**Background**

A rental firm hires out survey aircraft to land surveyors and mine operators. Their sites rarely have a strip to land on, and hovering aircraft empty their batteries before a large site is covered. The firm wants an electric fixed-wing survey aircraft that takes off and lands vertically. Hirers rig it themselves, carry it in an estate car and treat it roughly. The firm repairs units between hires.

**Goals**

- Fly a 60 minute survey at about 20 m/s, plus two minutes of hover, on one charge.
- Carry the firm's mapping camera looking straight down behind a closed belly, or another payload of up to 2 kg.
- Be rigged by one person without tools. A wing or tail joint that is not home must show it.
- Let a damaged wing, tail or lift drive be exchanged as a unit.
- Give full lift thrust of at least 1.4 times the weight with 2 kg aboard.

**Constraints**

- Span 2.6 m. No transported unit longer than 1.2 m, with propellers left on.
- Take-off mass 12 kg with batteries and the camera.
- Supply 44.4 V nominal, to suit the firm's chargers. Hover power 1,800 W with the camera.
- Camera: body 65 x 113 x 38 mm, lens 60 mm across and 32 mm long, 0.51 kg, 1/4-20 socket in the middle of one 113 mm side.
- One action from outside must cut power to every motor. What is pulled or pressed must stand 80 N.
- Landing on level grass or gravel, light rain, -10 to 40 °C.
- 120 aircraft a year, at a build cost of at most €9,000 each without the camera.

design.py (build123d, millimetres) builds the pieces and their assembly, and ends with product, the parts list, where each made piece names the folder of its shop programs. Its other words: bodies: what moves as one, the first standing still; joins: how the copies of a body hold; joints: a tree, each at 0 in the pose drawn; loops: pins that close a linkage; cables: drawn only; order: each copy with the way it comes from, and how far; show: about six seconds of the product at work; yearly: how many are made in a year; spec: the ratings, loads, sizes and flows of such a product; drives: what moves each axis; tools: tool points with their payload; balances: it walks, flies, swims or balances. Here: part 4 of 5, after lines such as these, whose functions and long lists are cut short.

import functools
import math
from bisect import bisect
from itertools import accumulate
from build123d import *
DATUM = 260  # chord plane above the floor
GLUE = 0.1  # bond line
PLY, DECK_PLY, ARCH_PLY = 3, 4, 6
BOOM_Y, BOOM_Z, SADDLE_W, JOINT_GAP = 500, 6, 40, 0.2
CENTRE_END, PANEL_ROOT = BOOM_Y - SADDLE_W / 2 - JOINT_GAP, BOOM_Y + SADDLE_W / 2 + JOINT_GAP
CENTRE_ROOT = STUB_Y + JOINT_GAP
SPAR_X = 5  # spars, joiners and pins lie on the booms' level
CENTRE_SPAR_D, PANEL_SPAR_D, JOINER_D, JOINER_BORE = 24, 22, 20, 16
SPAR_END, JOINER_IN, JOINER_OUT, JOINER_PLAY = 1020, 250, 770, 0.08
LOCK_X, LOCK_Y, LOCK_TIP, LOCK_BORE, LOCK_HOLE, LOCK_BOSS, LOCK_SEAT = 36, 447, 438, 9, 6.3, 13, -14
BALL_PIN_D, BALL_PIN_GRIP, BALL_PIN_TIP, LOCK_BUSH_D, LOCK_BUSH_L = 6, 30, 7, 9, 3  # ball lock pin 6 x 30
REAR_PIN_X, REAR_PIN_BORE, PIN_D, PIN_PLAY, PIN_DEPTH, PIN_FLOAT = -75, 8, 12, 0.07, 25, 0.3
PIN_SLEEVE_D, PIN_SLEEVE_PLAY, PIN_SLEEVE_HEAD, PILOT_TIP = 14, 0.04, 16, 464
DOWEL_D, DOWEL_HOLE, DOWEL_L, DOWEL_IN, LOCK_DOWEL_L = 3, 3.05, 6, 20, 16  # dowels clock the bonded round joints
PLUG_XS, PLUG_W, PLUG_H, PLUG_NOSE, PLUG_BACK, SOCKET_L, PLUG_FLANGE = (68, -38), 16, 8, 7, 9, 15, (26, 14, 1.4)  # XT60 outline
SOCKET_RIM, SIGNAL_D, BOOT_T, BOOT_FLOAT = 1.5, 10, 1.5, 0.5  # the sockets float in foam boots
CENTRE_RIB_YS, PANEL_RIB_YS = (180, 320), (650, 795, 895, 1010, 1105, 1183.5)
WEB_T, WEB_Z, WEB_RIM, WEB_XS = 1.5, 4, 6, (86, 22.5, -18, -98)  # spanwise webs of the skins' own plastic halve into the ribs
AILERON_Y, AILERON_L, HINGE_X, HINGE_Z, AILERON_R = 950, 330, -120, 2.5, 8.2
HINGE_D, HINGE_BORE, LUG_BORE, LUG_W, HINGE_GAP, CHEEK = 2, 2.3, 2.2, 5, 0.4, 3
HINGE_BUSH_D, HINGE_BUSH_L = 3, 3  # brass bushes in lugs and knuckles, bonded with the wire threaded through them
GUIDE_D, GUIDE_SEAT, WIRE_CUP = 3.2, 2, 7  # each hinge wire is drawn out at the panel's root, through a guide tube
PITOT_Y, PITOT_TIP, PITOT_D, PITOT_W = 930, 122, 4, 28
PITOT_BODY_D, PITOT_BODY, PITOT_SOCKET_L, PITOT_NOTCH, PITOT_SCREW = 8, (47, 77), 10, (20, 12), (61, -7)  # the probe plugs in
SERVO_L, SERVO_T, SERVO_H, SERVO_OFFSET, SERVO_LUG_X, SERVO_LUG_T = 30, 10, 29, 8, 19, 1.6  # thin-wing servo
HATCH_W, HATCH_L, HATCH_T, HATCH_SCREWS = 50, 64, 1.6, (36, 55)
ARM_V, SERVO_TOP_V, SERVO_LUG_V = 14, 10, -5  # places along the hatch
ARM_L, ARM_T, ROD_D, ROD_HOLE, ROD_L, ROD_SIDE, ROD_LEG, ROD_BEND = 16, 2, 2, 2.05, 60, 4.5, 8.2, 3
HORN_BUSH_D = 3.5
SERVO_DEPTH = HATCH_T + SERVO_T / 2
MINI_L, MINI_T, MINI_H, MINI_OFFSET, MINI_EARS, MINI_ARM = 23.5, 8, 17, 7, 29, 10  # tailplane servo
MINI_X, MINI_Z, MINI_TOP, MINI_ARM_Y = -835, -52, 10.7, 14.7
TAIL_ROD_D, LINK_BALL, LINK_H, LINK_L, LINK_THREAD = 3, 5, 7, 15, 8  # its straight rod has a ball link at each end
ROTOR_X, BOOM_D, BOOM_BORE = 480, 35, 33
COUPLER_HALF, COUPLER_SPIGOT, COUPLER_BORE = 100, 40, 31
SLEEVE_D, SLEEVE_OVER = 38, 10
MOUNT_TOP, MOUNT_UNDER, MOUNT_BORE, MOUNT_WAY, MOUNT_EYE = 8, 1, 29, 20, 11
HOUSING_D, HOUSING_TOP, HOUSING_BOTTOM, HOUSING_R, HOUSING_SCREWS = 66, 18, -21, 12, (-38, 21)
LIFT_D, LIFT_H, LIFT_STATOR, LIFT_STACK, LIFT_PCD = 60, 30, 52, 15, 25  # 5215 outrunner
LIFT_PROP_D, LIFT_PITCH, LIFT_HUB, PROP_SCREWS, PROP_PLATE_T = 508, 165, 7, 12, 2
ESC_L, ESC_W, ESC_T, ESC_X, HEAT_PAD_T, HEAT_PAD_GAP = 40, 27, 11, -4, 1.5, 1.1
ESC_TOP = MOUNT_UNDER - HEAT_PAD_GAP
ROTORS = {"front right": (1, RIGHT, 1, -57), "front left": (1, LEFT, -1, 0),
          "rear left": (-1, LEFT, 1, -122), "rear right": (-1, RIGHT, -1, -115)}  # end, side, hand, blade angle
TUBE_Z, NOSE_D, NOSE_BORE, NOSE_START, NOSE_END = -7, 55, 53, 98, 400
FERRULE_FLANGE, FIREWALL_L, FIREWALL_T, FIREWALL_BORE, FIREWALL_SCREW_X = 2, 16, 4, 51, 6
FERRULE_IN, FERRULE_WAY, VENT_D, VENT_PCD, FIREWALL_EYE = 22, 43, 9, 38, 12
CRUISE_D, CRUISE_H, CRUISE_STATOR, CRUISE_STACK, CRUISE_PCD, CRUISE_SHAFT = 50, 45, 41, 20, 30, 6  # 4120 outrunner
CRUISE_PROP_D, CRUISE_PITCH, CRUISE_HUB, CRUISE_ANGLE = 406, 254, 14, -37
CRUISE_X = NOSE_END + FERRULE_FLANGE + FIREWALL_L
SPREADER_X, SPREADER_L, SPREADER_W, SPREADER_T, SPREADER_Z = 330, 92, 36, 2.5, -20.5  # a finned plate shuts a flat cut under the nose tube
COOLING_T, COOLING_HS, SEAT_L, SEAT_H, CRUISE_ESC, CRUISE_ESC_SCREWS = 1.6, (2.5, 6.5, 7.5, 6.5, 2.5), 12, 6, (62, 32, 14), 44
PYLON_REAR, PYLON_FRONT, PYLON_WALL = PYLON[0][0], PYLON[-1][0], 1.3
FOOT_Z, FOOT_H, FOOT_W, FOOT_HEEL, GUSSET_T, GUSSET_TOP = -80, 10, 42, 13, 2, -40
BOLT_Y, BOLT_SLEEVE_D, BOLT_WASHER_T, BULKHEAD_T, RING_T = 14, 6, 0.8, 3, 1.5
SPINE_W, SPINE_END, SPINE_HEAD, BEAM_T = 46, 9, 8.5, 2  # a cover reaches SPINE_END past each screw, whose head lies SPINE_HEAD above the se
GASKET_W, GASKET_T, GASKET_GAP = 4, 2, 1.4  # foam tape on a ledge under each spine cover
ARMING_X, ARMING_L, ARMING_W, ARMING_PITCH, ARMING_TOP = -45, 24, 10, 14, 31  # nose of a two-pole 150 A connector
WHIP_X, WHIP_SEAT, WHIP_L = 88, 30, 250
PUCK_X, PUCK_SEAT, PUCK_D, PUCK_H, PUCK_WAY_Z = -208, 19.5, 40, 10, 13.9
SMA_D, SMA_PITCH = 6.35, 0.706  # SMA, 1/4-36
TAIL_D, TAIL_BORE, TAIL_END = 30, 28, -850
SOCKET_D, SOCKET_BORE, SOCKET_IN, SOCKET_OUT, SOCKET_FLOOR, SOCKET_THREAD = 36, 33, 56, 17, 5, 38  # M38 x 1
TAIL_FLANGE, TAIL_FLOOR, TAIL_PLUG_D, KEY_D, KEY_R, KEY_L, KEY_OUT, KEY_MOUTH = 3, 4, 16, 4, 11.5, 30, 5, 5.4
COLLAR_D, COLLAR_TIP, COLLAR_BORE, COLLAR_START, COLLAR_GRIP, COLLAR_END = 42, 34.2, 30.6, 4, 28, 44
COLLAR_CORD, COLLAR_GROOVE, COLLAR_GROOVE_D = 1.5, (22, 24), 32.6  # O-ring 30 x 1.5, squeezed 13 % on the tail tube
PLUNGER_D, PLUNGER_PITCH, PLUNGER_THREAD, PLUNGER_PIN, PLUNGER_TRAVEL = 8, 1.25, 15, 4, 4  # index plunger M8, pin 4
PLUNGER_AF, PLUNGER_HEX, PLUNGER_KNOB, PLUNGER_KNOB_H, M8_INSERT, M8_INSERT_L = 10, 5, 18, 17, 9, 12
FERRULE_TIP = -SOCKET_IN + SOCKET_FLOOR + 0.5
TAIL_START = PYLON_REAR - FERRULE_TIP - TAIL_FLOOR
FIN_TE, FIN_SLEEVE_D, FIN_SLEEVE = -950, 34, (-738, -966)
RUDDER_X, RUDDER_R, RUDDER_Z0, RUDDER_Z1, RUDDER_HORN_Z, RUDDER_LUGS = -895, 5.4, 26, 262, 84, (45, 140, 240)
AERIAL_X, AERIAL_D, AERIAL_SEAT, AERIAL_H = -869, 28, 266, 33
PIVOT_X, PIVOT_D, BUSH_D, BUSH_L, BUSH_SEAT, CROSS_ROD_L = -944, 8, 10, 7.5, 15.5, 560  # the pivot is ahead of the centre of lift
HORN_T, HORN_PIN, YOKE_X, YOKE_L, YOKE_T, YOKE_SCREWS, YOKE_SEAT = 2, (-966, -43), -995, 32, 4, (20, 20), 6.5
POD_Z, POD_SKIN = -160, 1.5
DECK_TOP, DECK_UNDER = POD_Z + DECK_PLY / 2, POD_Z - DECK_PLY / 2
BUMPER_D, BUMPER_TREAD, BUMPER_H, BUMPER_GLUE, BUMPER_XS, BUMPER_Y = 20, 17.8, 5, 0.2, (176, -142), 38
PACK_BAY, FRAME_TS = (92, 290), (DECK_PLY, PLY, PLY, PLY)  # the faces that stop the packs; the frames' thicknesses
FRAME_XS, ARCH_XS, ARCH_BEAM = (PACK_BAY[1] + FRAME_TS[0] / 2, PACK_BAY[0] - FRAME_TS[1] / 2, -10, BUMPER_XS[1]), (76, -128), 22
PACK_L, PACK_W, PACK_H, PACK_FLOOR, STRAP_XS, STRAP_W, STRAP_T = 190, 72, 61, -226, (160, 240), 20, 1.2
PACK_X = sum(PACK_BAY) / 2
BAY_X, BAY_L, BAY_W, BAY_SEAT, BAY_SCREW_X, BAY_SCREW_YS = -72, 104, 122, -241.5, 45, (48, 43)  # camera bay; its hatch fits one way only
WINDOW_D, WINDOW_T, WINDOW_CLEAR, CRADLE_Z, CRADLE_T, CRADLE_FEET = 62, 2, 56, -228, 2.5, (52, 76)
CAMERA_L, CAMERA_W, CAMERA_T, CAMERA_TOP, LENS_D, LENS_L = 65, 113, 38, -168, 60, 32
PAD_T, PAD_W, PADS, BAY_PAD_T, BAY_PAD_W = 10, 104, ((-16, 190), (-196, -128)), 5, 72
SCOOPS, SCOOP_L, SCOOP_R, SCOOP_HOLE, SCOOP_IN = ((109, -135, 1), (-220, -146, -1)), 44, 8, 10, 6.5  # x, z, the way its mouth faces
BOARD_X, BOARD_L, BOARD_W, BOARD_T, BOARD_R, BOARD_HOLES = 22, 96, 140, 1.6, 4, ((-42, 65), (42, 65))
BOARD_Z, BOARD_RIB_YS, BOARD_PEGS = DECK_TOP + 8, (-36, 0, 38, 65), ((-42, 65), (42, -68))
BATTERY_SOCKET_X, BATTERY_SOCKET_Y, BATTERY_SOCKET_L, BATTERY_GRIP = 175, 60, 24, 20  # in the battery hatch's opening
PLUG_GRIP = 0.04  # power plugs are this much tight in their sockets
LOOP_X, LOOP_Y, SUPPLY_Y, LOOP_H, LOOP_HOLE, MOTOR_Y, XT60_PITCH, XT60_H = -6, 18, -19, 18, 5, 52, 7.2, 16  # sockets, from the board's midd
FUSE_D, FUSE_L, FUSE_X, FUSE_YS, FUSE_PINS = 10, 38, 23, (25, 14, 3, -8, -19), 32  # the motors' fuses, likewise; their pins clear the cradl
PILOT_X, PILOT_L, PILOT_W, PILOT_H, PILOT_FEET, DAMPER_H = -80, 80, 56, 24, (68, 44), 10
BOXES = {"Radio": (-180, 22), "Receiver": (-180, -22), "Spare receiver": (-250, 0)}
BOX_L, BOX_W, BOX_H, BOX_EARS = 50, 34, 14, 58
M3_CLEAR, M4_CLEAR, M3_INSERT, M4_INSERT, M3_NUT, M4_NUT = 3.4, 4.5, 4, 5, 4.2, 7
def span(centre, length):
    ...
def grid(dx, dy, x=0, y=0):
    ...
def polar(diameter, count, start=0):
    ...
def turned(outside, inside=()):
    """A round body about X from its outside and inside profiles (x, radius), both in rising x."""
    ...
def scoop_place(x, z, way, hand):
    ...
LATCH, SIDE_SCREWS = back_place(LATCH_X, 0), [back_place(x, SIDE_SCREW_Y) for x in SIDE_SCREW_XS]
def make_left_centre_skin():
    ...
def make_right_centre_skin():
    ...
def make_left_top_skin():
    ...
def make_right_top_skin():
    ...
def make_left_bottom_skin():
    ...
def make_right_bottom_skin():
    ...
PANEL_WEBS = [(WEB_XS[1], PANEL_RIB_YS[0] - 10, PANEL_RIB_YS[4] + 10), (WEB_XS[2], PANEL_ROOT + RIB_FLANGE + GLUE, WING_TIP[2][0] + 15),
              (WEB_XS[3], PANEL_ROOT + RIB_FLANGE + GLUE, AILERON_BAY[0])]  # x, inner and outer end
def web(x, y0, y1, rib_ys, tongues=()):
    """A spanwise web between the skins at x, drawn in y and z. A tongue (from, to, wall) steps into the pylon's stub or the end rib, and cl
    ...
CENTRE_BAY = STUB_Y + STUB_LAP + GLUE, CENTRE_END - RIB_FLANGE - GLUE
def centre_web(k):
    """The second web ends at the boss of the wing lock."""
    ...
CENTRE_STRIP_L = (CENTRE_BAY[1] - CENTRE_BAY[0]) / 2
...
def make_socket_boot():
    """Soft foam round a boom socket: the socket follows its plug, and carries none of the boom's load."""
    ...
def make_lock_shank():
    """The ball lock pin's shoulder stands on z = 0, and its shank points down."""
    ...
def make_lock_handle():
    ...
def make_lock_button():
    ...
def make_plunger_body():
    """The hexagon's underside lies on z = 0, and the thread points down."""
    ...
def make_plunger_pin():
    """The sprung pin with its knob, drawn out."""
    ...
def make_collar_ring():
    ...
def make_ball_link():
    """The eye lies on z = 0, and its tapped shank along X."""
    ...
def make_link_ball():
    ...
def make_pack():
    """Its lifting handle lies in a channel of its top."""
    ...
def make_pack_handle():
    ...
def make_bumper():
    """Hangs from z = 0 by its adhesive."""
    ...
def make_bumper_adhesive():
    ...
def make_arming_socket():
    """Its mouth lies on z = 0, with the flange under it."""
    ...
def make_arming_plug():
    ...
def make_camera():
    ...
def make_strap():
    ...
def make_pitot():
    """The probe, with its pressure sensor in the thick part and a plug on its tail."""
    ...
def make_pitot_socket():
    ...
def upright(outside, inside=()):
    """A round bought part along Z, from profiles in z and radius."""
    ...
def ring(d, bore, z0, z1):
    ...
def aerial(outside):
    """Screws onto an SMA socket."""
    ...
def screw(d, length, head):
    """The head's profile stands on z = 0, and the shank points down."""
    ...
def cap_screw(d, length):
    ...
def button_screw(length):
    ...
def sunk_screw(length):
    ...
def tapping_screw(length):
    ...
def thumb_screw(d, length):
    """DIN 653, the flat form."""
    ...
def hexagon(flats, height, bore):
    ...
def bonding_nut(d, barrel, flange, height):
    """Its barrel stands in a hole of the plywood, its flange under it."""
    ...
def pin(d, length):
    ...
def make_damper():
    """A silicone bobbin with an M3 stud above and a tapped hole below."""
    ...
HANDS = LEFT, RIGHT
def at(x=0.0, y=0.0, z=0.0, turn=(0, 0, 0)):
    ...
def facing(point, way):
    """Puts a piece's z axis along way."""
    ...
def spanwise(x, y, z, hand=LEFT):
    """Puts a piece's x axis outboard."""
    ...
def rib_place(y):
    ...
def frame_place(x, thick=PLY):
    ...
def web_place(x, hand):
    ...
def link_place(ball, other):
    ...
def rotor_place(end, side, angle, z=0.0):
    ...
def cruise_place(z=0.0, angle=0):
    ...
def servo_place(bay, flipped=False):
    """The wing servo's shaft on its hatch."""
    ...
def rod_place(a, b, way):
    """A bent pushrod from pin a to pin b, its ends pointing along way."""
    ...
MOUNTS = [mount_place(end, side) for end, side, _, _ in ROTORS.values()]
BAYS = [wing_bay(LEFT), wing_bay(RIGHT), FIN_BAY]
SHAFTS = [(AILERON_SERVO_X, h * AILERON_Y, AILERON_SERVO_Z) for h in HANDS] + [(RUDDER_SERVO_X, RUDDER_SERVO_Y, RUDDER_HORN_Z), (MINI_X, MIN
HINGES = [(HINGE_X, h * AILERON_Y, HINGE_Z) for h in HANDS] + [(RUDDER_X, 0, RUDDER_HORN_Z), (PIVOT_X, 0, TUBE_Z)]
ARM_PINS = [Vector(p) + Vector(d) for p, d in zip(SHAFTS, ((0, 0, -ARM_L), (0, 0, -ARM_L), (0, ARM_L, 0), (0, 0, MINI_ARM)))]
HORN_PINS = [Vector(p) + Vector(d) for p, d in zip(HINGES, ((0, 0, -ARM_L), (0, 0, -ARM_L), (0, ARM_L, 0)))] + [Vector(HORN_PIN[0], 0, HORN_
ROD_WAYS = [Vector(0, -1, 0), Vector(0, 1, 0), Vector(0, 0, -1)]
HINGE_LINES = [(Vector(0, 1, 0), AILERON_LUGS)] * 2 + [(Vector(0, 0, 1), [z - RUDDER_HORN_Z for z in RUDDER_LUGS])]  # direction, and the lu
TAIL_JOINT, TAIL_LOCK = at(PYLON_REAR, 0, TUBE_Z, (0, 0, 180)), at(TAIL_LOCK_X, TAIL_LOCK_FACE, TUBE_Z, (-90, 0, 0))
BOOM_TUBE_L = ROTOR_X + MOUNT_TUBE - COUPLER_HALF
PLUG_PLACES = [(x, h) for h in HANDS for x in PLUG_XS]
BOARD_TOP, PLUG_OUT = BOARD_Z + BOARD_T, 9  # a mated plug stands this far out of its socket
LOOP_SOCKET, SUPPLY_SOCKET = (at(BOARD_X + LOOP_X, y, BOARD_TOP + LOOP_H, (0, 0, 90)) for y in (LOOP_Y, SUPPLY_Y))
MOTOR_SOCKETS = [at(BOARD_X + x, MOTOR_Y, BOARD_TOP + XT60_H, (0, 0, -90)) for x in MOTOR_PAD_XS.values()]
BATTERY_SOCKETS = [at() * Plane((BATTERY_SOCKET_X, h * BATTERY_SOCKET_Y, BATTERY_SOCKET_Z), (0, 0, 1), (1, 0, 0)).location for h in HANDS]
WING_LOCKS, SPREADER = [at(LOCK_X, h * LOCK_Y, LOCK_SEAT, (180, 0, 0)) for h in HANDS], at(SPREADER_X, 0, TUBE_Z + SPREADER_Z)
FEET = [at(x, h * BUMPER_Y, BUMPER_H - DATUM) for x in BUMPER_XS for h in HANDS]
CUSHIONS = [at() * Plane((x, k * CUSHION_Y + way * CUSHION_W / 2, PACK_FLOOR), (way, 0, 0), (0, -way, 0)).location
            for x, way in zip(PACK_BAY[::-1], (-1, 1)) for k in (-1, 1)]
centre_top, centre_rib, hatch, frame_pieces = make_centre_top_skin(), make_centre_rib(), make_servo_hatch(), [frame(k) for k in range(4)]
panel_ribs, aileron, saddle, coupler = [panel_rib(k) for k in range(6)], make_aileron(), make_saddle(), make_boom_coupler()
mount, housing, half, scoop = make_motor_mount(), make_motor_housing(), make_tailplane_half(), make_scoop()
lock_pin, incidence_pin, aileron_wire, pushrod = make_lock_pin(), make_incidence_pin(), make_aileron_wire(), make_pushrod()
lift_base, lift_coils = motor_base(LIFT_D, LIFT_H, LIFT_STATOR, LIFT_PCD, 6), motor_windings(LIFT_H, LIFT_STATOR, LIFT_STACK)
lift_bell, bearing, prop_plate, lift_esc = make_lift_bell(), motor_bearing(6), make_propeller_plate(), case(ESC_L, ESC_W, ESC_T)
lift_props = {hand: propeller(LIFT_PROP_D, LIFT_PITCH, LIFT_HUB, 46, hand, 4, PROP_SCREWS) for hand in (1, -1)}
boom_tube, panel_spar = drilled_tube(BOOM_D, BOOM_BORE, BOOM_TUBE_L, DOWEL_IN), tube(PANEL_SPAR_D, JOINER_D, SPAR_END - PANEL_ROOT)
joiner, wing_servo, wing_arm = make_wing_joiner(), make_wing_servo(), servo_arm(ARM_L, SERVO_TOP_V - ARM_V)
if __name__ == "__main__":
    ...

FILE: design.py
    centre_webs, panel_webs, centre_strip = [centre_web(k) for k in range(4)], [web(*w, PANEL_RIB_YS) for w in PANEL_WEBS], make_centre_nose_strip()
    boom_plug, boom_socket, boom_boot = make_boom_plug(), plug_body(PLUG_W, PLUG_H, -SOCKET_L, 0, PLUG_NOSE, SOCKET_RIM), make_socket_boot()
    pack_plug = plug_body(ARMING_L + PLUG_GRIP, ARMING_W + PLUG_GRIP, -8, BATTERY_GRIP)
    pack_socket, holder, cushion = plug_body(ARMING_L, ARMING_W, -BATTERY_SOCKET_L, 0, 8, SOCKET_RIM), make_socket_holder(), make_pack_cushion()
    signal_plug = upright([(-6, 3), (0, 3), (0, REAR_PIN_BORE / 2 - 0.02), (12, REAR_PIN_BORE / 2 - 0.02)])
    signal_socket = upright([(-SOCKET_L, SIGNAL_D / 2), (0, SIGNAL_D / 2)], [(-SOCKET_L, 0), (-6, 0), (-6, 3), (0, 3)])
    signal_boot, lock_bush = ring(SIGNAL_D + 2 * BOOT_T, SIGNAL_D, -SOCKET_L, -1), ring(LOCK_BUSH_D, BALL_PIN_D + 0.1, 0, LOCK_BUSH_L)
    lock_shank, lock_handle, lock_button = make_lock_shank(), make_lock_handle(), make_lock_button()
    sma, strap, pack, handle, damper = upright([(-10, SMA_D / 2), (6, SMA_D / 2)]), make_strap(), make_pack(), make_pack_handle(), make_damper()
    receiver = case(BOX_L, BOX_W, BOX_H, 2, [(k * BOX_EARS / 2, 0) for k in (-1, 1)], 8)
    bush = upright([(-BUSH_L + 1, BUSH_D / 2), (0, BUSH_D / 2), (0, 7.5), (1, 7.5)], [(-BUSH_L + 1, PIVOT_D / 2 + 0.03), (1, PIVOT_D / 2 + 0.03)])
    retainer, dowel, lock_dowel = ring(5, ROD_D - 0.04, 0, 1.2), pin(DOWEL_D, DOWEL_L), pin(DOWEL_D, LOCK_DOWEL_L)
    bumper, bumper_adhesive = make_bumper(), make_bumper_adhesive()
    insert3, insert4, hinge_bush = ring(M3_INSERT, 3, -4, 0), ring(M4_INSERT, 4, -6, 0), ring(HINGE_BUSH_D, ROD_HOLE, *span(0, HINGE_BUSH_L))
    plate_nut, deck_nut, side_washer = bonding_nut(4, M4_NUT, 15, DECK_PLY), bonding_nut(3, M3_NUT, 10, DECK_PLY - 0.3), ring(7, 3, 0, 1)
    bolt_sleeve, bolt_washer, seat_ring = ring(BOLT_SLEEVE_D, 4.3, 0, FOOT_H), ring(9, 4.3, 0, BOLT_WASHER_T), make_spreader_seat()
    link, link_ball, link_screw, link_nut = make_ball_link(), make_link_ball(), cap_screw(2, 12), hexagon(4, 1.6, 2)
    motor_socket, motor_plug = plug_body(PLUG_W - 2, PLUG_H - 2, -XT60_H, 0, PLUG_NOSE, 1), plug_body(PLUG_W - 2 + PLUG_GRIP, PLUG_H - 2 + PLUG_GRIP, -PLUG_NOSE, PLUG_OUT)
    pin_sleeve, guide, heat_pad = make_pin_sleeve(), tube(GUIDE_D, LUG_BORE, GUIDE[1] - GUIDE[0]), case(ESC_L, ESC_W, HEAT_PAD_T, 1)
    m3x6, m3x8, m3x12, m4x16, sunk, tap = button_screw(6), button_screw(8), cap_screw(3, 12), cap_screw(4, 16), sunk_screw(10), tapping_screw(6.5)
    m3x10, bay_screw, board_socket = button_screw(10), thumb_screw(3, 10), plug_body(ARMING_L, ARMING_W, -LOOP_H, 0, 8, SOCKET_RIM)
    lead_bush, horn_bush = ring(VENT_D - GLUE, 6.5, 0, FIREWALL_T), ring(HORN_BUSH_D, ROD_HOLE, -ARM_T / 2, ARM_T / 2)
    spine_screw, mount_screw, motor_fuse = button_screw(14), tapping_screw(9.5), make_motor_fuse()
    rotors = list(ROTORS.values())

    assembly = Compound(children=[
        at() * make_pylon(),  # Pylon-1
        at() * make_pylon_fairing(),  # Pylon fairing-1
        at() * make_spine_cover(),  # Spine cover-1
        at() * make_rear_spine_cover(),  # Rear spine cover-1
        at() * spine_frame(0, 0, -GASKET_W, GASKET_GAP - GASKET_T, GASKET_GAP),  # Spine gasket-1
        at() * spine_frame(1, 0, -GASKET_W, GASKET_GAP - GASKET_T, GASKET_GAP),  # Rear spine gasket-1
        *[at(x, 0, seat) * insert3 for x, seat in SPINE_SCREWS],  # Spine insert
        *[at(x, 0, seat + SPINE_HEAD) * spine_screw for x, seat in SPINE_SCREWS],  # Spine screw
        *[at(x, 0, ARMING_SEAT) * insert3 for x in ARMING_SCREW_XS],  # Arming insert
        *[at(x, 0, ARMING_TOP) * m3x6 for x in ARMING_SCREW_XS],  # Arming screw
        at(ARMING_X, 0, ARMING_TOP) * make_arming_socket(),  # Arming socket-1
        at(ARMING_X, 0, ARMING_TOP) * make_arming_plug(),  # Arming plug-1
        *[at(x, 0, z) * sma for x, z in ((WHIP_X, WHIP_SEAT), (AERIAL_X, AERIAL_SEAT))],  # Aerial socket
        at(WHIP_X, 0, WHIP_SEAT) * aerial([(0, 5.5), (22, 5.5), (30, 3.5), (160, 3), (170, 1.5), (WHIP_L, 1.3)]),  # Radio aerial-1
        at(AERIAL_X, 0, AERIAL_SEAT) * aerial([(0, AERIAL_D / 2), (AERIAL_H - 2, AERIAL_D / 2), (AERIAL_H, AERIAL_D / 2 - 2)]),  # Fin aerial-1
        at(PUCK_X, 0, PUCK_SEAT) * upright([(0, PUCK_D / 2), (4, PUCK_D / 2), (8, PUCK_D / 2 - 3), (PUCK_H, PUCK_D / 2 - 9)]),  # Satellite aerial-1

        spanwise(SPAR_X, -CENTRE_END, BOOM_Z) * tube(CENTRE_SPAR_D, JOINER_D, 2 * CENTRE_END),  # Centre spar-1
        *[rib_place(h * y) * centre_rib for h in HANDS for y in CENTRE_RIB_YS],  # Centre rib
        *[web_place(WEB_XS[0], h) * centre_webs[0] for h in HANDS],  # Centre web A
        *[web_place(WEB_XS[1], h) * centre_webs[1] for h in HANDS],  # Centre web B
        *[web_place(WEB_XS[2], h) * centre_webs[2] for h in HANDS],  # Centre web C
        *[web_place(WEB_XS[3], h) * centre_webs[3] for h in HANDS],  # Centre web D
        *[at(0, h * y) * centre_strip for h in HANDS for y in span(sum(CENTRE_BAY) / 2, CENTRE_STRIP_L)],  # Centre nose strip
        *[at(0, y) * centre_top for y in (0, -CENTRE_ROOT - CENTRE_END)],  # Centre top skin
        at() * make_left_centre_skin(),  # Left centre skin-1
        at() * make_right_centre_skin(),  # Right centre skin-1
        at() * make_left_end_rib(),  # Left end rib-1
        at() * make_right_end_rib(),  # Right end rib-1
        *[at(x, h * CENTRE_END, BOOM_Z, (-90 * h, 0, 0)) * boom_socket for x, h in PLUG_PLACES],  # Boom socket
        *[at(x, h * CENTRE_END, BOOM_Z, (-90 * h, 0, 0)) * boom_boot for x, h in PLUG_PLACES],  # Boom socket boot
        *[at(REAR_PIN_X, h * PILOT_TIP, BOOM_Z, (-90 * h, 0, 0)) * signal_socket for h in HANDS],  # Panel socket
        *[at(REAR_PIN_X, h * PILOT_TIP, BOOM_Z, (-90 * h, 0, 0)) * signal_boot for h in HANDS],  # Panel socket boot
        *[at(LOCK_X, h * LOCK_Y, z) * lock_bush for h in HANDS for z in LOCK_BUSH_ZS],  # Lock bush
        *[p * lock_shank for p in WING_LOCKS],  # Ball lock pin
        *[p * lock_handle for p in WING_LOCKS],  # Ball lock handle
        *[p * lock_button for p in WING_LOCKS],  # Ball lock button

        at() * make_left_top_skin(),  # Left top skin-1
        at() * make_right_top_skin(),  # Right top skin-1
        at() * make_left_bottom_skin(),  # Left bottom skin-1
        at() * make_right_bottom_skin(),  # Right bottom skin-1
        at() * make_left_root_rib(),  # Left root rib-1
        at() * make_right_root_rib(),  # Right root rib-1
        *[rib_place(h * PANEL_RIB_YS[0]) * panel_ribs[0] for h in HANDS],  # Panel rib A
        *[rib_place(h * PANEL_RIB_YS[1]) * panel_ribs[1] for h in HANDS],  # Panel rib B
        *[rib_place(h * PANEL_RIB_YS[2]) * panel_ribs[2] for h in HANDS],  # Panel rib C
        *[rib_place(h * PANEL_RIB_YS[3]) * panel_ribs[3] for h in HANDS],  # Panel rib D
        *[rib_place(h * PANEL_RIB_YS[4]) * panel_ribs[4] for h in HANDS],  # Panel rib E
        *[rib_place(h * PANEL_RIB_YS[5]) * panel_ribs[5] for h in HANDS],  # Panel rib F
        *[web_place(PANEL_WEBS[0][0], h) * panel_webs[0] for h in HANDS],  # Panel web A
        *[web_place(PANEL_WEBS[1][0], h) * panel_webs[1] for h in HANDS],  # Panel web B
        *[web_place(PANEL_WEBS[2][0], h) * panel_webs[2] for h in HANDS],  # Panel web C
        at() * make_left_nose_strip(),  # Left nose strip-1
        at() * make_right_nose_strip(),  # Right nose strip-1
        at() * make_left_tip_strip(),  # Left tip strip-1
        at() * make_right_tip_strip(),  # Right tip strip-1
        *[spanwise(SPAR_X, PANEL_ROOT, BOOM_Z, h) * panel_spar for h in HANDS],  # Panel spar
        *[spanwise(SPAR_X, JOINER_IN, BOOM_Z, h) * joiner for h in HANDS],  # Wing joiner
        *[spanwise(LOCK_X, LOCK_TIP, BOOM_Z, h) * lock_pin for h in HANDS],  # Lock pin
        *[at(LOCK_X, h * (PANEL_ROOT + DOWEL_IN), BOOM_Z - LOCK_DOWEL_L / 2) * lock_dowel for h in HANDS],  # Lock dowel
        *[spanwise(REAR_PIN_X, PILOT_TIP, BOOM_Z, h) * incidence_pin for h in HANDS],  # Incidence pin
        *[at(REAR_PIN_X, h * PILOT_TIP, BOOM_Z, (-90 * h, 0, 0)) * signal_plug for h in HANDS],  # Panel plug
        at() * make_left_aileron_spar(),  # Left aileron spar-1
        at() * make_right_aileron_spar(),  # Right aileron spar-1
        *[at(*p, (90, 0, 0)) * aileron for p in HINGES[:2]],  # Aileron
        *[at(HINGE_X, h * sum(AILERON_WIRE) / 2, HINGE_Z, (90, 0, 0)) * aileron_wire for h in HANDS],  # Aileron wire
        *[spanwise(HINGE_X, GUIDE[0], HINGE_Z, h) * guide for h in HANDS],  # Wire guide
        *[facing(Vector(p) + way * lug, way) * hinge_bush for p, (way, lugs) in zip(HINGES, HINGE_LINES) for lug in lugs],  # Lug bush
        *[facing(Vector(p) + way * knuckle(lug, 0), way) * hinge_bush for p, (way, lugs) in zip(HINGES, HINGE_LINES) for lug in lugs],  # Knuckle bush
        at() * make_left_servo_frame(),  # Left servo frame-1
        at() * make_right_servo_frame(),  # Right servo frame-1
        at() * make_pitot_holder(),  # Pitot holder-1
        at(0, PITOT_Y) * make_pitot_socket(),  # Pitot socket-1
        at(0, PITOT_Y) * make_pitot(),  # Pitot probe-1
        at(PITOT_SCREW[0], PITOT_Y, PITOT_SCREW[1], (180, 0, 0)) * m3x6,  # Pitot screw-1

        *[at() * bay * hatch for bay in BAYS],  # Servo hatch
        *[at() * bay * Location((x, y, 0), (180, 0, 0)) * tap for bay in BAYS for x, y in grid(*HATCH_SCREWS)],  # Hatch screw
        *[servo_place(bay, k == 1) * wing_servo for k, bay in enumerate(BAYS)],  # Wing servo
        *[at() * bay * Pos(k * SERVO_LUG_X, SERVO_LUG_V, SERVO_DEPTH + SERVO_LUG_T / 2) * tap for bay in BAYS for k in (-1, 1)],  # Servo screw
        *[at(*p, turn) * wing_arm for p, turn in zip(SHAFTS, ((0, 0, 0), (0, 0, 180), (90, 0, 0)))],  # Wing servo arm
        at(*SHAFTS[3]) * make_tail_servo(),  # Tail servo-1
        at(*SHAFTS[3], (0, 180, 0)) * servo_arm(MINI_ARM, MINI_TOP - MINI_ARM_Y),  # Tail servo arm-1
        *[at(x, MINI_SEAT + 1.2, z, (-90, 0, 0)) * tap for x, z in MINI_SCREWS],  # Servo screw

        at() * make_tail_servo_mount(),  # Tail servo mount-1
        *[at(x, MINI_SEAT, z, (-90, 0, 0)) * mount_screw for x, z in MINI_MOUNT_SCREWS],  # Mount screw
        *[facing(p, way) * horn_bush for p, way in zip(HORN_PINS[:3], ROD_WAYS)],  # Horn bush
        *[rod_place(a, b, way) * pushrod for a, b, way in zip(ARM_PINS[:3], HORN_PINS, ROD_WAYS)],  # Pushrod
        facing((TAIL_BALLS[0] + TAIL_BALLS[1]) / 2, TAIL_BALLS[1] - TAIL_BALLS[0]) * make_tail_pushrod(),  # Tail pushrod-1
        *[link_place(*pair) * link for pair in (TAIL_BALLS, TAIL_BALLS[::-1])],  # Ball link
        *[at(*p, (90, 0, 0)) * link_ball for p in TAIL_BALLS],  # Link ball
        *[at(p.X, p.Y - LINK_H / 2 - t, p.Z, (90, 0, 0)) * link_screw for p, t in zip(TAIL_BALLS, (ARM_T, HORN_T))],  # Link screw
        *[at(p.X, p.Y + LINK_H / 2, p.Z, (-90, 0, 0)) * link_nut for p in TAIL_BALLS],  # Link nut
        *[facing(p + way * (ARM_T / 2 + 0.2), way) * retainer for a, b, way in zip(ARM_PINS, HORN_PINS, ROD_WAYS) for p in (a, b)],  # Rod retainer

        *[at(0, h * BOOM_Y) * saddle for h in HANDS],  # Saddle
        *[at(0, h * BOOM_Y, BOOM_Z, (90 * h, 0, 0)) * coupler for h in HANDS],  # Boom coupler
        *[spanwise(x, PILOT_TIP, BOOM_Z, h) * pin_sleeve for h in HANDS for x in (LOCK_X, REAR_PIN_X)],  # Pin sleeve
        *[at(x, h * (BOOM_Y - SADDLE_W / 2), BOOM_Z, (-90 * h, 0, 0)) * boom_plug for x, h in PLUG_PLACES],  # Boom plug
        *[m * Pos(COUPLER_HALF - ROTOR_X, 0, 0) * boom_tube for m in MOUNTS],  # Boom tube
        *[m * mount for m in MOUNTS],  # Motor mount
        *[m * Pos(x, 0, GLUE - d / 2) * dowel for m in MOUNTS for x, d in ((COUPLER_DOWEL - ROTOR_X, SLEEVE_D), (MOUNT_DOWEL, BOOM_D))],  # Boom dowel
        *[m * housing for m in MOUNTS],  # Motor housing
        *[m * Location((HOUSING_SCREWS[0], 0, HOUSING_SEATS[0]), (180, 0, 0)) * m3x8 for m in MOUNTS],  # Housing screw
        *[m * Location((HOUSING_SCREWS[1], 0, HOUSING_SEATS[1]), (180, 0, 0)) * m3x8 for m in MOUNTS],  # Housing screw
        *[m * Location((ESC_X, 0, ESC_TOP), (180, 0, 0)) * lift_esc for m in MOUNTS],  # Lift controller
        *[m * Pos(ESC_X, 0, ESC_TOP) * heat_pad for m in MOUNTS],  # Heat pad
        *[m * Location((x, y, MOUNT_UNDER + 0.1), (180, 0, 0)) * sunk for m in MOUNTS for x, y in polar(LIFT_PCD, 4, 45)],  # Lift motor screw
        *[rotor_place(e, s, 45) * lift_base for e, s, _, _ in rotors],  # Lift motor base
        *[rotor_place(e, s, 45) * lift_coils for e, s, _, _ in rotors],  # Lift motor windings
        *[rotor_place(e, s, 45, z) * bearing for e, s, _, _ in rotors for z in bearing_levels(LIFT_H)],  # Lift motor bearing
        *[rotor_place(e, s, a) * lift_bell for e, s, _, a in rotors],  # Lift motor bell
        *[rotor_place(e, s, a, LIFT_H) * lift_props[hand] for e, s, hand, a in rotors if hand > 0],  # Anticlockwise propeller
        *[rotor_place(e, s, a, LIFT_H) * lift_props[hand] for e, s, hand, a in rotors if hand < 0],  # Clockwise propeller
        *[rotor_place(e, s, a, LIFT_H + LIFT_HUB) * prop_plate for e, s, _, a in rotors],  # Propeller plate
        *[rotor_place(e, s, a, LIFT_H + LIFT_HUB + PROP_PLATE_T) * Pos(k * PROP_SCREWS / 2, 0, 0) * m3x12 for e, s, _, a in rotors for k in (-1, 1)],  # Propeller screw

        at(NOSE_START, 0, TUBE_Z) * make_nose_tube(),  # Nose tube-1
        at(NOSE_END, 0, TUBE_Z) * make_nose_ferrule(),  # Nose ferrule-1
        at(NOSE_END + FERRULE_FLANGE, 0, TUBE_Z) * make_firewall(),  # Firewall-1
        *[facing((NOSE_END + FERRULE_FLANGE + FIREWALL_SCREW_X, y * NOSE_D / 2, TUBE_Z + z * NOSE_D / 2), (0, y, z)) * m3x6 for y, z in RADIALS],  # Firewall screw
        *[at(CRUISE_X, y, TUBE_Z + z, (0, -90, 0)) * lead_bush for y, z in PHASE_VENTS],  # Lead bush
        *[at(SPREADER_X + x, 0, TUBE_Z) * seat_ring for x in SEAT_XS],  # Spreader seat
        *[SPREADER * Location((x, y, 0), (180, 0, 0)) * insert3 for x, y in SPREADER_SCREWS],  # Seat insert
        SPREADER * make_heat_spreader(),  # Heat spreader-1
        *[SPREADER * Location((x, y, -SPREADER_T), (180, 0, 0)) * m3x6 for x, y in (*CRUISE_ESC_HOLES, *SPREADER_SCREWS)],  # Spreader screw
        SPREADER * case(*CRUISE_ESC, 2, CRUISE_ESC_HOLES),  # Cruise controller-1
        cruise_place() * motor_base(CRUISE_D, CRUISE_H, CRUISE_STATOR, CRUISE_PCD, CRUISE_SHAFT),  # Cruise motor base-1
        cruise_place() * motor_windings(CRUISE_H, CRUISE_STATOR, CRUISE_STACK),  # Cruise motor windings-1
        *[cruise_place(z) * bearing for z in bearing_levels(CRUISE_H)],  # Cruise motor bearing
        cruise_place(0, CRUISE_ANGLE) * motor_bell(CRUISE_D, CRUISE_H, CRUISE_STATOR, CRUISE_SHAFT, CRUISE_HUB + 10, CRUISE_SHAFT),  # Cruise motor bell-1
        *[at(CRUISE_X - FIREWALL_T, y, TUBE_Z + z, (0, -90, 0)) * m3x8 for y, z in polar(CRUISE_PCD, 4)],  # Cruise motor screw
        cruise_place(CRUISE_H, CRUISE_ANGLE) * propeller(CRUISE_PROP_D, CRUISE_PITCH, CRUISE_HUB, 32, 1, CRUISE_SHAFT),  # Cruise propeller-1
        at(CRUISE_X + CRUISE_H + CRUISE_HUB, 0, TUBE_Z) * make_spinner_nut(),  # Spinner nut-1

        TAIL_JOINT * make_tail_socket(),  # Tail socket-1
        TAIL_JOINT * make_tail_ferrule(),  # Tail ferrule-1
        TAIL_JOINT * make_tail_collar(),  # Tail collar-1
        TAIL_JOINT * Location((sum(COLLAR_GROOVE) / 2, 0, 0), (0, 90, 0)) * make_collar_ring(),  # Collar ring-1
        TAIL_LOCK * ring(M8_INSERT, PLUNGER_D, -M8_INSERT_L, 0),  # Plunger insert-1
        TAIL_LOCK * make_plunger_body(),  # Tail plunger body-1
        TAIL_LOCK * make_plunger_pin(),  # Tail plunger pin-1
        TAIL_JOINT * Location((-SOCKET_IN - KEY_OUT, 0, -KEY_R), (0, 90, 0)) * pin(KEY_D, KEY_L),  # Tail key-1
        *[at(x, 2 * GLUE - d / 2, TUBE_Z, (-90, 0, 0)) * dowel for x, d in ((FIN_DOWEL, FIN_SLEEVE_D), (PYLON_REAR - FERRULE_DOWEL, SOCKET_BORE))],  # Tail dowel
        TAIL_JOINT * turned([(-SOCKET_IN - 8, TAIL_PLUG_D / 2 - 0.03), (-SOCKET_IN + SOCKET_FLOOR, TAIL_PLUG_D / 2 - 0.03)],
                            [(-SOCKET_IN - 8, 0), (FERRULE_TIP - 7, 0), (FERRULE_TIP - 7, 6), (-SOCKET_IN + SOCKET_FLOOR, 6)]),  # Tail receptacle-1
        TAIL_JOINT * turned([(FERRULE_TIP - 7, 6), (FERRULE_TIP, 6), (FERRULE_TIP, TAIL_PLUG_D / 2 - 0.03), (FERRULE_TIP + 12, TAIL_PLUG_D / 2 - 0.03)]),  # Tail plug-1
        at(TAIL_END, 0, TUBE_Z, (-90, 0, 0)) * make_tail_tube(),  # Tail tube-1
        at() * make_fin(),  # Fin-1
        at() * make_keel(),  # Keel-1
        at(RUDDER_X, 0, RUDDER_MID, (180, 0, 0)) * make_rudder(),  # Rudder-1
        at(RUDDER_X, 0, sum(RUDDER_WIRE) / 2) * make_rudder_wire(),  # Rudder wire-1
        *[at(PIVOT_X, h * BUSH_SEAT, TUBE_Z, (-90 * h, 0, 0)) * bush for h in HANDS],  # Pivot bush
        spanwise(PIVOT_X, -CROSS_ROD_L / 2, TUBE_Z) * tube(PIVOT_D, 6, CROSS_ROD_L),  # Cross rod-1
        *[at(0, 0, TUBE_Z, (90 - 90 * h, 0, 0)) * half for h in HANDS],  # Tailplane half
        at(0, HORN_T / 2, 0, (90, 0, 0)) * make_tail_horn(),  # Tail horn-1
        at(YOKE_X, 0, TUBE_Z - YOKE_T / 2) * make_tail_yoke(),  # Tail yoke-1
        *[at(0, 0, TUBE_Z, (90 - 90 * h, 0, 0)) * Location((x, y, -YOKE_SEAT), (180, 0, 0)) * m3x10 for h in HANDS for x, y in YOKE_HOLES[1::2]],  # Tailplane screw

        at() * make_pod_belly(),  # Pod belly-1
        at() * make_pod_back(),  # Pod back-1
        at() * make_side_hatch(),  # Side hatch-1
        at() * make_front_rail(),  # Front rail-1
        at() * make_rear_rail(),  # Rear rail-1
        at() * make_front_tongue(),  # Front tongue-1
        at() * make_rear_tongue(),  # Rear tongue-1
        *[at() * p * Pos(0, 0, -POD_SKIN - 0.3) * insert3 for p in SIDE_SCREWS],  # Side insert
        *[at() * p * side_washer for p in SIDE_SCREWS],  # Side washer
        *[at() * p * Pos(0, 0, 0.8) * m3x6 for p in SIDE_SCREWS],  # Side screw
        at() * make_battery_hatch(),  # Battery hatch-1
        at() * make_hatch_rim(),  # Hatch rim-1
        at() * make_hatch_tongue(),  # Hatch tongue-1
        at() * LATCH * Pos(0, 0, -POD_SKIN - 0.3) * insert4,  # Latch insert-1
        at() * LATCH * ring(12, 4, 0, 1),  # Latch washer-1
        at() * LATCH * Pos(0, 0, 0.8) * thumb_screw(4, 10),  # Latch screw-1
        *[at() * scoop_place(*s, h).location * scoop for s in SCOOPS for h in HANDS],  # Scoop
        at(sum(PADS[0]) / 2, 0, BUMPER_H - DATUM) * make_front_pad(),  # Front pad-1
        at(sum(PADS[1]) / 2, 0, BUMPER_H - DATUM) * make_rear_pad(),  # Rear pad-1
        *[p * bumper for p in FEET],  # Rubber foot
        *[p * bumper_adhesive for p in FEET],  # Foot adhesive
        at(0, 0, DECK_UNDER) * make_deck(),  # Deck-1
        frame_place(FRAME_XS[0], FRAME_TS[0]) * frame_pieces[0],  # Nose frame-1
        frame_place(FRAME_XS[1]) * frame_pieces[1],  # Battery frame-1
        frame_place(FRAME_XS[2]) * frame_pieces[2],  # Middle frame-1
        frame_place(FRAME_XS[3]) * frame_pieces[3],  # Rear frame-1
        at() * make_foot_frame(),  # Foot frame-1
        frame_place(ARCH_XS[0], ARCH_PLY) * make_front_arch(),  # Front arch-1
        frame_place(ARCH_XS[1], ARCH_PLY) * make_rear_arch(),  # Rear arch-1
        at(0, 0, PLATE_UNDER) * make_pylon_plate(),  # Pylon plate-1
        *[at(x, y, PLATE_UNDER) * plate_nut for x, y in BOLTS],  # Plate nut
        *[at(x, y, FOOT_Z) * bolt_sleeve for x, y in BOLTS],  # Bolt sleeve
        *[at(x, y, FOOT_Z + FOOT_H) * bolt_washer for x, y in BOLTS],  # Bolt washer
        *[at(x, y, FOOT_Z + FOOT_H + BOLT_WASHER_T) * m4x16 for x, y in BOLTS],  # Pod bolt
        at(PACK_X, 0, PACK_FLOOR - DECK_PLY) * make_battery_floor(),  # Battery floor-1
        *[at(PACK_X, 0, PACK_FLOOR + k * PACK_H) * pack for k in range(2)],  # Battery
        *[at(PACK_X, 0, PACK_FLOOR + k * PACK_H) * handle for k in range(2)],  # Battery handle
        *[p * cushion for p in CUSHIONS],  # Pack cushion
        *[at(x, 0, PACK_FLOOR + PACK_H - DECK_PLY / 2) * strap for x in STRAP_XS],  # Battery strap
        at() * make_camera_frame(),  # Camera frame-1
        at() * make_camera_hatch(),  # Camera hatch-1
        at(BAY_X, 0, BELLY_Z - BAY_PAD_T + 0.4) * make_bay_pad(),  # Bay pad-1
        at(BAY_X, 0, WINDOW_Z) * upright([(0, WINDOW_D / 2), (WINDOW_T, WINDOW_D / 2)]),  # Camera window-1
        *[at(x, y, CRADLE_Z - DAMPER_H) * insert3 for x, y in CAMERA_DAMPERS],  # Damper insert
        at() * make_camera_cradle(),  # Camera cradle-1
        *[at(x, y, CRADLE_Z + CRADLE_T) * m3x6 for x, y in CAMERA_DAMPERS],  # Cradle screw
        *[at(x, y, BAY_SEAT, (180, 0, 0)) * insert3 for x, y in BAY_SCREWS],  # Bay insert
        *[at(x, y, BAY_HEAD, (180, 0, 0)) * bay_screw for x, y in BAY_SCREWS],  # Bay screw
        at(BAY_X, 0, CAMERA_TOP) * make_camera(),  # Camera-1
        at(CAMERA_FOOT - 4, 0, CAMERA_SCREW_Z, (0, -90, 0)) * screw(6.35, 9, [(0, 3.175), (0, 6), (2, 6), (2.5, 5.5)]),  # Camera screw-1

        at(BOARD_X, 0, BOARD_Z) * make_power_board(),  # Power board-1
        at(BOARD_X, 0, DECK_TOP) * make_board_cradle(),  # Board cradle-1
        *[at(BOARD_X + x, y, BOARD_Z) * insert3 for x, y in BOARD_HOLES],  # Board insert
        *[at(BOARD_X + x, y, BOARD_TOP) * m3x6 for x, y in BOARD_HOLES],  # Board screw
        *[at(x, y, DECK_UNDER, (180, 0, 0)) * m3x8 for x, y in grid(*PILOT_FEET, PILOT_X)],  # Deck screw
        *[at(x, y, DECK_UNDER) * deck_nut for x, y in BOX_SCREWS],  # Deck nut
        *[at(x, y, DECK_TOP + 2) * m3x6 for x, y in BOX_SCREWS],  # Flange screw
        *[p * motor_socket for p in MOTOR_SOCKETS],  # Motor socket
        *[p * motor_plug for p in MOTOR_SOCKETS],  # Motor plug
        *[at(BOARD_X + FUSE_X, y, BOARD_TOP) * motor_fuse for y in FUSE_YS],  # Motor fuse
        LOOP_SOCKET * board_socket,  # Loop socket-1
        LOOP_SOCKET * plug_body(ARMING_L + PLUG_GRIP, ARMING_W + PLUG_GRIP, -8, PLUG_OUT),  # Loop plug-1
        SUPPLY_SOCKET * plug_body(ARMING_L, ARMING_W, -LOOP_H, 0, 8, SOCKET_RIM, True),  # Supply socket-1
        SUPPLY_SOCKET * plug_body(ARMING_L + PLUG_GRIP, ARMING_W + PLUG_GRIP, -8, PLUG_OUT + 3, second=True),  # Supply plug-1
        *[at(BATTERY_SOCKET_X, h * BATTERY_SOCKET_Y, BATTERY_SOCKET_Z) * holder for h in HANDS],  # Socket holder
        *[p * pack_socket for p in BATTERY_SOCKETS],  # Battery socket
        *[p * pack_plug for p in BATTERY_SOCKETS],  # Battery plug
        *[at(x, y, DECK_TOP) * damper for x, y in grid(*PILOT_FEET, PILOT_X)],  # Damper
        *[at(x, y, CRADLE_Z, (180, 0, 0)) * damper for x, y in CAMERA_DAMPERS],  # Damper
        at(PILOT_X, 0, DECK_TOP + DAMPER_H) * case(PILOT_L, PILOT_W, PILOT_H, 4, grid(*PILOT_FEET)),  # Autopilot-1
        at(*BOXES["Radio"], DECK_TOP) * receiver,  # Radio-1
        *[at(*BOXES[n], DECK_TOP) * receiver for n in ("Receiver", "Spare receiver")],  # Satellite receiver
    ])


# ---------------------------------------------------------------- the product

def made(name, material, finish, **more):
    return {name: {"folder": name.lower().replace(" ", "_"), "material": material, "finish": finish, **more}}


def all_made(names, material, finish):
    return {k: v for name in names for k, v in made(name, material, finish).items()}


def bought(name, grams, finish="black plastic", material="mixed", **more):
    return {"bought": name, "grams": grams, "finish": finish, "material": material, **more}


def carbon(d, bore, length, more=""):
    return bought(f"roll-wrapped carbon tube {d:g} x {bore} x {length:.0f}{more}", round(1.55e-3 * math.pi / 4 * (d * d - bore * bore) * length), material="carbon fibre")


def thread(d, a, b, male=False, pitch=None):
    return {"male": male, "d": d, "pitch": pitch or {3: 0.5, 4: 0.7, 6: 1}[d], "from": list(a), "to": list(b)}


def tapped(points, z0, z1, d=3):
    return [thread(d, (x, y, z0), (x, y, z1)) for x, y in points]


def thumb(d, length):
    return bought(f"knurled thumb screw DIN 653 M{d}x{length}, black, with nylon locking patch", d * d / 3, "blackened steel", "steel", threads=[thread(d, (0, 0, 0), (0, 0, -length), True)])


def copies(name, *numbers):
    return [f"{name}-{k}" for k in numbers]


def first(name, count):
    return copies(name, *range(1, count + 1))


def nth(name, k, each):
    """The copies of name that belong to the k-th unit, which has each of them."""
    return copies(name, *range(k * each + 1, (k + 1) * each + 1))


WHITE, BLACK, ANODISED = "white paint", "black plastic", "black anodised"
LIFT_MOTOR = "brushless outrunner motor 5215, 170 KV, 12S, 28 A, 1240 W"
CRUISE_MOTOR = "brushless outrunner motor 4120, 200 KV, 12S, 28 A, 1240 W"
BALL_LOCK, BALL_LINK = "ball lock pin 6 x 30, round handle, stainless, 16 kN double shear", "ball link M3, 5 mm ball with 2 mm bore"
PACK = "lithium polymer battery pack 6S 22.2 V, 12 Ah, 15 C, 190 x 72 x 61, with handle, 150 A fuse, protection board and thermistor"
WING_SERVO, TAIL_SERVO = "digital thin-wing servo 30 x 10, metal gears, 7.4 V, 0.75 N m", "digital servo 23.5 x 8, metal gears, 7.4 V, 0.5 N m"
FOOT, PLUNGER = "self-adhesive rubber foot 20 x 5, 6 kg", "index plunger M8, pin 4, travel 4, no rest position"
AERIAL_THREAD = [thread(SMA_D, (0, 0, 0), (0, 0, 6.5), pitch=SMA_PITCH)]

PIECES = {
    **all_made(["Centre top skin", "Left centre skin", "Right centre skin", "Left top skin", "Right top skin", "Left bottom skin", "Right bottom skin",
                "Pod belly", "Pod back", "Side hatch", "Battery hatch"], "ABS", WHITE),
    **all_made([*(f"Centre web {k}" for k in "ABCD"), *(f"Panel web {k}" for k in "ABC")], "ABS", "white plastic"),
    **all_made(["Pylon", "Pylon fairing", "Spine cover", "Rear spine cover", "Aileron", "Servo hatch", "Fin", "Keel", "Rudder", "Tailplane half", "Camera hatch"], "PA12", WHITE),
    **all_made(["Left end rib", "Right end rib", "Left root rib", "Right root rib", "Left aileron spar", "Right aileron spar", "Left servo frame", "Right servo frame",
                "Pitot holder", "Hatch rim", "Hatch tongue", "Front rail", "Rear rail", "Front tongue", "Rear tongue", "Camera frame",
                "Centre nose strip", "Left nose strip", "Right nose strip", "Left tip strip", "Right tip strip", "Board cradle", "Socket holder",
                "Foot frame", "Tail servo mount"], "PA12", "white plastic"),
    **all_made(["Saddle", "Motor housing", "Camera cradle", "Spreader seat"], "PA12", BLACK),
    **made("Scoop", "PA12", "dark grey plastic"),
    **all_made(["Centre rib", *(f"Panel rib {k}" for k in "ABCDEF"), "Deck", "Nose frame", "Battery frame", "Middle frame", "Rear frame", "Front arch", "Rear arch",
                "Pylon plate", "Battery floor"], "plywood", "plywood"),
    **all_made(["Front pad", "Rear pad", "Bay pad", "Pack cushion"], "foam", "black rubber"),
    **all_made(["Boom coupler", "Motor mount", "Nose ferrule", "Firewall", "Tail ferrule", "Tail horn", "Tail yoke", "Pin sleeve", "Heat spreader"], "aluminium 6061-T6", ANODISED),
    **made("Tail socket", "aluminium 6061-T6", ANODISED, threads=[thread(SOCKET_THREAD, (THREAD_START, 0, 0), (SOCKET_OUT, 0, 0), True, 1)]),
    **made("Tail collar", "aluminium 6061-T6", ANODISED, threads=[thread(SOCKET_THREAD, (COLLAR_START, 0, 0), (SOCKET_OUT, 0, 0), False, 1)]),
    **all_made(["Lock pin", "Incidence pin", "Aileron wire", "Rudder wire", "Tail pushrod"], "stainless steel 304", "stainless steel"),
    **made("Pushrod", "spring steel", "zinc steel"),
    **made("Power board", "FR4", "green"),
    "Centre spar": carbon(CENTRE_SPAR_D, JOINER_D, 2 * CENTRE_END, ", bore H9"), "Panel spar": carbon(PANEL_SPAR_D, JOINER_D, SPAR_END - PANEL_ROOT, ", bore H9"),
    "Wing joiner": carbon(JOINER_D - JOINER_PLAY, JOINER_BORE, JOINER_OUT - JOINER_IN, ", ground to h8, one end chamfered"),
    "Boom tube": carbon(BOOM_D, BOOM_BORE, BOOM_TUBE_L, ", drilled"), "Tail tube": carbon(TAIL_D, TAIL_BORE, TAIL_START - TAIL_END, ", drilled"),
    "Nose tube": carbon(NOSE_D, NOSE_BORE, NOSE_END - NOSE_START, ", with a flat cut"), "Cross rod": carbon(PIVOT_D, 6, CROSS_ROD_L, ", ground to h8"),

    "Wire guide": bought(f"nylon guide tube {GUIDE_D} x {LUG_BORE}, cut to length", 1.2, "white plastic", "nylon"),
    "Lift motor base": bought(LIFT_MOTOR, 30, ANODISED, "aluminium", threads=tapped(polar(LIFT_PCD, 4), 0, 4)),
    "Lift motor windings": bought(LIFT_MOTOR, 125, "copper", "copper on silicon steel"), "Lift motor bearing": bought(LIFT_MOTOR, 3, "steel", "steel"),
    "Lift motor bell": bought(LIFT_MOTOR, 94, ANODISED, "aluminium and steel", threads=tapped(polar(PROP_SCREWS, 2), LIFT_H, LIFT_H - 3.6)),
    "Cruise motor base": bought(CRUISE_MOTOR, 35, ANODISED, "aluminium", threads=tapped(polar(CRUISE_PCD, 4), 0, 4)),
    "Cruise motor windings": bought(CRUISE_MOTOR, 140, "copper", "copper on silicon steel"), "Cruise motor bearing": bought(CRUISE_MOTOR, 3, "steel", "steel"),
    "Cruise motor bell": bought(CRUISE_MOTOR, 110, ANODISED, "aluminium and steel",
                                threads=[thread(6, (0, 0, CRUISE_H + CRUISE_HUB - 2), (0, 0, CRUISE_H + CRUISE_HUB + 10), True)]),
    "Anticlockwise propeller": bought("carbon propeller 20 x 6.5 in, CCW", 42, material="carbon fibre"),
    "Clockwise propeller": bought("carbon propeller 20 x 6.5 in, CW", 42, material="carbon fibre"),
    "Cruise propeller": bought("carbon propeller 16 x 10 in", 45, "dark grey plastic", "carbon fibre"),
    "Propeller plate": bought("propeller cover plate 22 x 2, holes 12 apart", 2, ANODISED, "aluminium"),
    "Spinner nut": bought("spinner nut M6, 24 mm", 14, ANODISED, "aluminium", threads=[thread(6, (0, 0, 0), (13, 0, 0))]),
    "Lift controller": bought("brushless speed controller 12S 52 V, 40 A, potted to IP55, with heat plate", 30),
    "Heat pad": bought("thermal gap pad 40 x 27 x 1.5, 3 W/m K, one side adhesive", 4, "grey rubber", "silicone rubber"),
    "Cruise controller": bought("brushless speed controller 12S 52 V, 40 A, potted to IP55, with brake and heat plate", 55, threads=tapped(CRUISE_ESC_HOLES, 0, 5)),
    "Wing servo": bought(WING_SERVO, 22, "aluminium", "aluminium"), "Wing servo arm": bought(WING_SERVO, 2, BLACK, "steel and nylon"),
    "Tail servo": bought(TAIL_SERVO, 9, "aluminium", "aluminium"), "Tail servo arm": bought(TAIL_SERVO, 1, BLACK, "steel and nylon"),
    "Rod retainer": bought("push-on retaining clip for 2 mm wire", 0.1, "blackened steel", "spring steel"),
    "Horn bush": bought("brass bush 2.05 x 3.5 x 2", 0.1, "brass", "brass"),
    **dict.fromkeys(["Lug bush", "Knuckle bush"], bought("brass bush 2.05 x 3 x 3", 0.1, "brass", "brass")),
    "Ball link": bought(BALL_LINK, 0.4, material="nylon", threads=[thread(3, (LINK_L, 0, 0), (LINK_L - LINK_THREAD, 0, 0))]), "Link ball": bought(BALL_LINK, 0.5, "steel", "steel"),
    "Ball lock pin": bought(BALL_LOCK, 10.8, "stainless steel", "stainless steel 304"), "Ball lock handle": bought(BALL_LOCK, 3.4, material="pa6"),
    "Ball lock button": bought(BALL_LOCK, 0.42, "aluminium", "aluminium"), "Lock bush": bought("hardened stainless bush 6.1 x 9 x 3", 0.8, "stainless steel", "stainless steel 420"),
    "Tail plunger body": bought(PLUNGER, 6, "zinc steel", "zinc steel", threads=[thread(PLUNGER_D, (0, 0, -PLUNGER_PITCH), (0, 0, -PLUNGER_THREAD), True, PLUNGER_PITCH)]),
    "Tail plunger pin": bought(PLUNGER, 6, material="steel pin, blackened, with a pa6 knob"),
    "Pivot bush": bought("flanged polymer bush 8 x 10 x 7.5", 0.4, "grey plastic", "acetal"),
    "Battery": bought(PACK, 1516, "blue plastic"), "Battery handle": bought(PACK, 4, "black fabric", "fabric"),
    "Battery strap": bought("hook-and-loop strap 20 x 450", 8, "black fabric", "fabric"),
    "Battery socket": bought("keyed two-pole cable socket 27 x 13, 150 A", 12, BLACK, "nylon"),
    "Battery plug": bought("keyed two-pole anti-spark cable plug, 150 A", 14, "yellow plastic", "nylon"),
    "Supply socket": bought("keyed two-pole board socket 27 x 13, second key, 150 A", 12, BLACK, "nylon"),
    "Supply plug": bought("keyed two-pole cable plug, right-angle, second key, 150 A", 12, "yellow plastic", "nylon"),
    "Motor fuse": bought("cartridge fuse 10 x 38 with solder pins, 40 A, 500 V DC", 9, "white plastic"),
    "Motor socket": bought("XT60 board socket, upright, 60 A", 4, "yellow plastic", "nylon"), "Motor plug": bought("XT60 cable plug, 60 A", 4, "yellow plastic", "nylon"),
    "Loop socket": bought("keyed two-pole board socket 27 x 13, 150 A", 12, BLACK, "nylon"), "Loop plug": bought("keyed two-pole cable plug, 150 A", 12, BLACK, "nylon"),
    "Arming socket": bought("two-pole panel socket 27 x 13 with gasketed flange, touch-proof, sealed to IP67, 150 A", 14, BLACK, "nylon"),
    "Arming plug": bought("two-pole anti-spark loop plug, 150 A", 14, BLACK, "nylon"),
    "Boom socket": bought("XT60I panel socket with a signal pin, 60 A", 5, "yellow plastic", "nylon"),
    "Boom plug": bought("XT60I flanged plug with a signal pin, 60 A", 5, "yellow plastic", "nylon"),
    "Boom socket boot": bought("neoprene foam sleeve 16 x 1.5 x 15", 0.3, "black rubber", "foam"), "Panel socket boot": bought("neoprene foam sleeve 10 x 1.5 x 14", 0.2, "black rubber", "foam"),
    "Panel socket": bought("circular connector, socket, 8 poles, 3 A", 3, material="nylon"), "Panel plug": bought("circular connector, plug, 8 poles, 3 A", 2, material="nylon"),
    "Tail receptacle": bought("circular connector, socket, 8 poles and coaxial, 3 A", 6, material="nylon"),
    "Tail plug": bought("circular connector, plug, 8 poles and coaxial, 3 A", 5, material="nylon"),
    "Aerial socket": bought("SMA bulkhead socket", 3, "brass", "brass", threads=[thread(SMA_D, (0, 0, 0), (0, 0, 6), True, SMA_PITCH)]),
    "Radio aerial": bought("900 MHz whip aerial, SMA", 22, "dark grey plastic", threads=AERIAL_THREAD),
    "Fin aerial": bought("helical GNSS aerial, SMA", 16, threads=AERIAL_THREAD), "Satellite aerial": bought("GNSS patch aerial with compass, 5 V", 25),
    "Autopilot": bought("autopilot with two inertial units, barometer, compass and camera trigger, two power inputs on ideal diodes, 5 V 3 W", 110,
                        "dark grey anodised", threads=tapped(grid(*PILOT_FEET), 0, 5)),
    "Radio": bought("telemetry radio 900 MHz, 12 V 4 W", 45, "grey anodised"),
    "Satellite receiver": bought("RTK satellite receiver, 5 V 1 W", 35, "blue anodised"),
    "Damper": bought("silicone bobbin mount 10 x 10, M3", 2, "black rubber", "steel and silicone",
                     threads=[thread(3, (0, 0, 0), (0, 0, 5)), thread(3, (0, 0, DAMPER_H), (0, 0, DAMPER_H + 4), True)]),
    "Pitot probe": bought("plug-in pitot probe with digital airspeed sensor, 5 V", 9, "aluminium", threads=tapped([(PITOT_SCREW[0], 0)], -PITOT_BODY_D / 2, 0)),
    "Pitot socket": bought("circular connector, socket, 4 poles, 1 A", 1, material="nylon"),
    "Camera window": bought("optical glass window 62 x 2, coated against reflection", 15, "clear", "glass"),
    "Camera": bought("42 MP full-frame mapping camera, 35 mm lens, with shutter signal, 12 V 6 W", 510,
                     threads=[thread(6.35, (-CAMERA_L / 2, 0, -CAMERA_T / 2), (6.5 - CAMERA_L / 2, 0, -CAMERA_T / 2), pitch=1.27)]),
    "Camera screw": bought("tripod screw 1/4-20 x 9", 4, "stainless steel", "steel", threads=[thread(6.35, (0, 0, 0), (0, 0, -9), True, 1.27)]),
    "Plate nut": bought("flanged bonding nut M4", 2, "zinc steel", "steel", threads=tapped([(0, 0)], -1, DECK_PLY, 4)),
    "Bolt sleeve": bought("steel spacer sleeve 4.3 x 6 x 10", 1.1, "zinc steel", "steel"),
    "Deck nut": bought("flanged bonding nut M3", 0.7, "zinc steel", "steel", threads=tapped([(0, 0)], -1, DECK_PLY - 0.3)),
    "Rubber foot": bought(FOOT, 1.478, "black rubber", "polyurethane"), "Foot adhesive": bought(FOOT, 0.063, "clear", "acrylic adhesive", flexible=True),
    **dict.fromkeys(["Spine gasket", "Rear spine gasket"], bought("self-adhesive closed-cell EPDM foam tape 4 x 2", 0.3, "black rubber", "foam")),
    "Lead bush": bought("cable bush 9 x 6.5 x 4", 0.2, material="nylon"), "Latch washer": bought("captive sealing washer 4 x 12 x 1", 0.1, "black rubber", "rubber EPDM"),
    "Side washer": bought("captive sealing washer 3 x 7 x 1", 0.1, "black rubber", "rubber EPDM"),
    # Machine screws and the spinner nut go in with medium threadlocker; the propeller's drag tightens that nut.
    "Latch screw": thumb(4, 10), "Bay screw": thumb(3, 10),
    **{name: {"bought": size, "finish": "blackened steel"} for size, names in {
        "ISO7380 M3x6": ["Firewall screw", "Flange screw", "Board screw", "Spreader screw", "Cradle screw"], "ISO7380 M3x8": ["Housing screw", "Deck screw", "Cruise motor screw"],
        "ISO4762 M2x12": ["Link screw"], "ISO4032 M2": ["Link nut"], "ISO4762 M3x12": ["Propeller screw"], "ISO4762 M4x16": ["Pod bolt"],
        "ISO10642 M3x10": ["Lift motor screw"]}.items() for name in names},
    **{name: {"bought": size} for size, names in {
        "ISO7380 M3x6": ["Side screw", "Pitot screw", "Arming screw"], "ISO7380 M3x14": ["Spine screw"], "ISO7380 M3x10": ["Tailplane screw"],
        "TAPPING 2.2x6.5": ["Hatch screw", "Servo screw"], "TAPPING 2.2x9.5": ["Mount screw"], "ORING 30x1.5": ["Collar ring"],
        "ISO2338 3x6": ["Boom dowel", "Tail dowel"], "ISO2338 3x16": ["Lock dowel"], "ISO2338 4x30": ["Tail key"], "ISO7089 M4": ["Bolt washer"],
        "INSERT M3x4": ["Spine insert", "Arming insert", "Bay insert", "Side insert", "Seat insert", "Damper insert", "Board insert"], "INSERT M4x6": ["Latch insert"],
        "INSERT M8x12": ["Plunger insert"]}.items() for name in names},
}

PROPELLERS = ["Anticlockwise propeller-1", "Clockwise propeller-1", "Anticlockwise propeller-2", "Clockwise propeller-2"]
SURFACES = ["left aileron", "right aileron", "rudder", "tailplane"]
LUG_BUSHES, KNUCKLE_BUSHES = ([nth(name, k, 4)[:len(lugs)] for k, (_, lugs) in enumerate(HINGE_LINES)] for name in ("Lug bush", "Knuckle bush"))
LINK_PINS = [[f"Link {part}-{n}" for part in ("ball", "screw", "nut")] for n in (1, 2)]
SURFACE_COPIES = [*([flap_copy, f"Horn bush-{k + 1}", *KNUCKLE_BUSHES[k]] for k, flap_copy in enumerate(("Aileron-1", "Aileron-2", "Rudder-1"))),
                  [*first("Tailplane half", 2), "Tail horn-1", "Tail yoke-1", "Cross rod-1", *first("Tailplane screw", 4), *LINK_PINS[1]]]
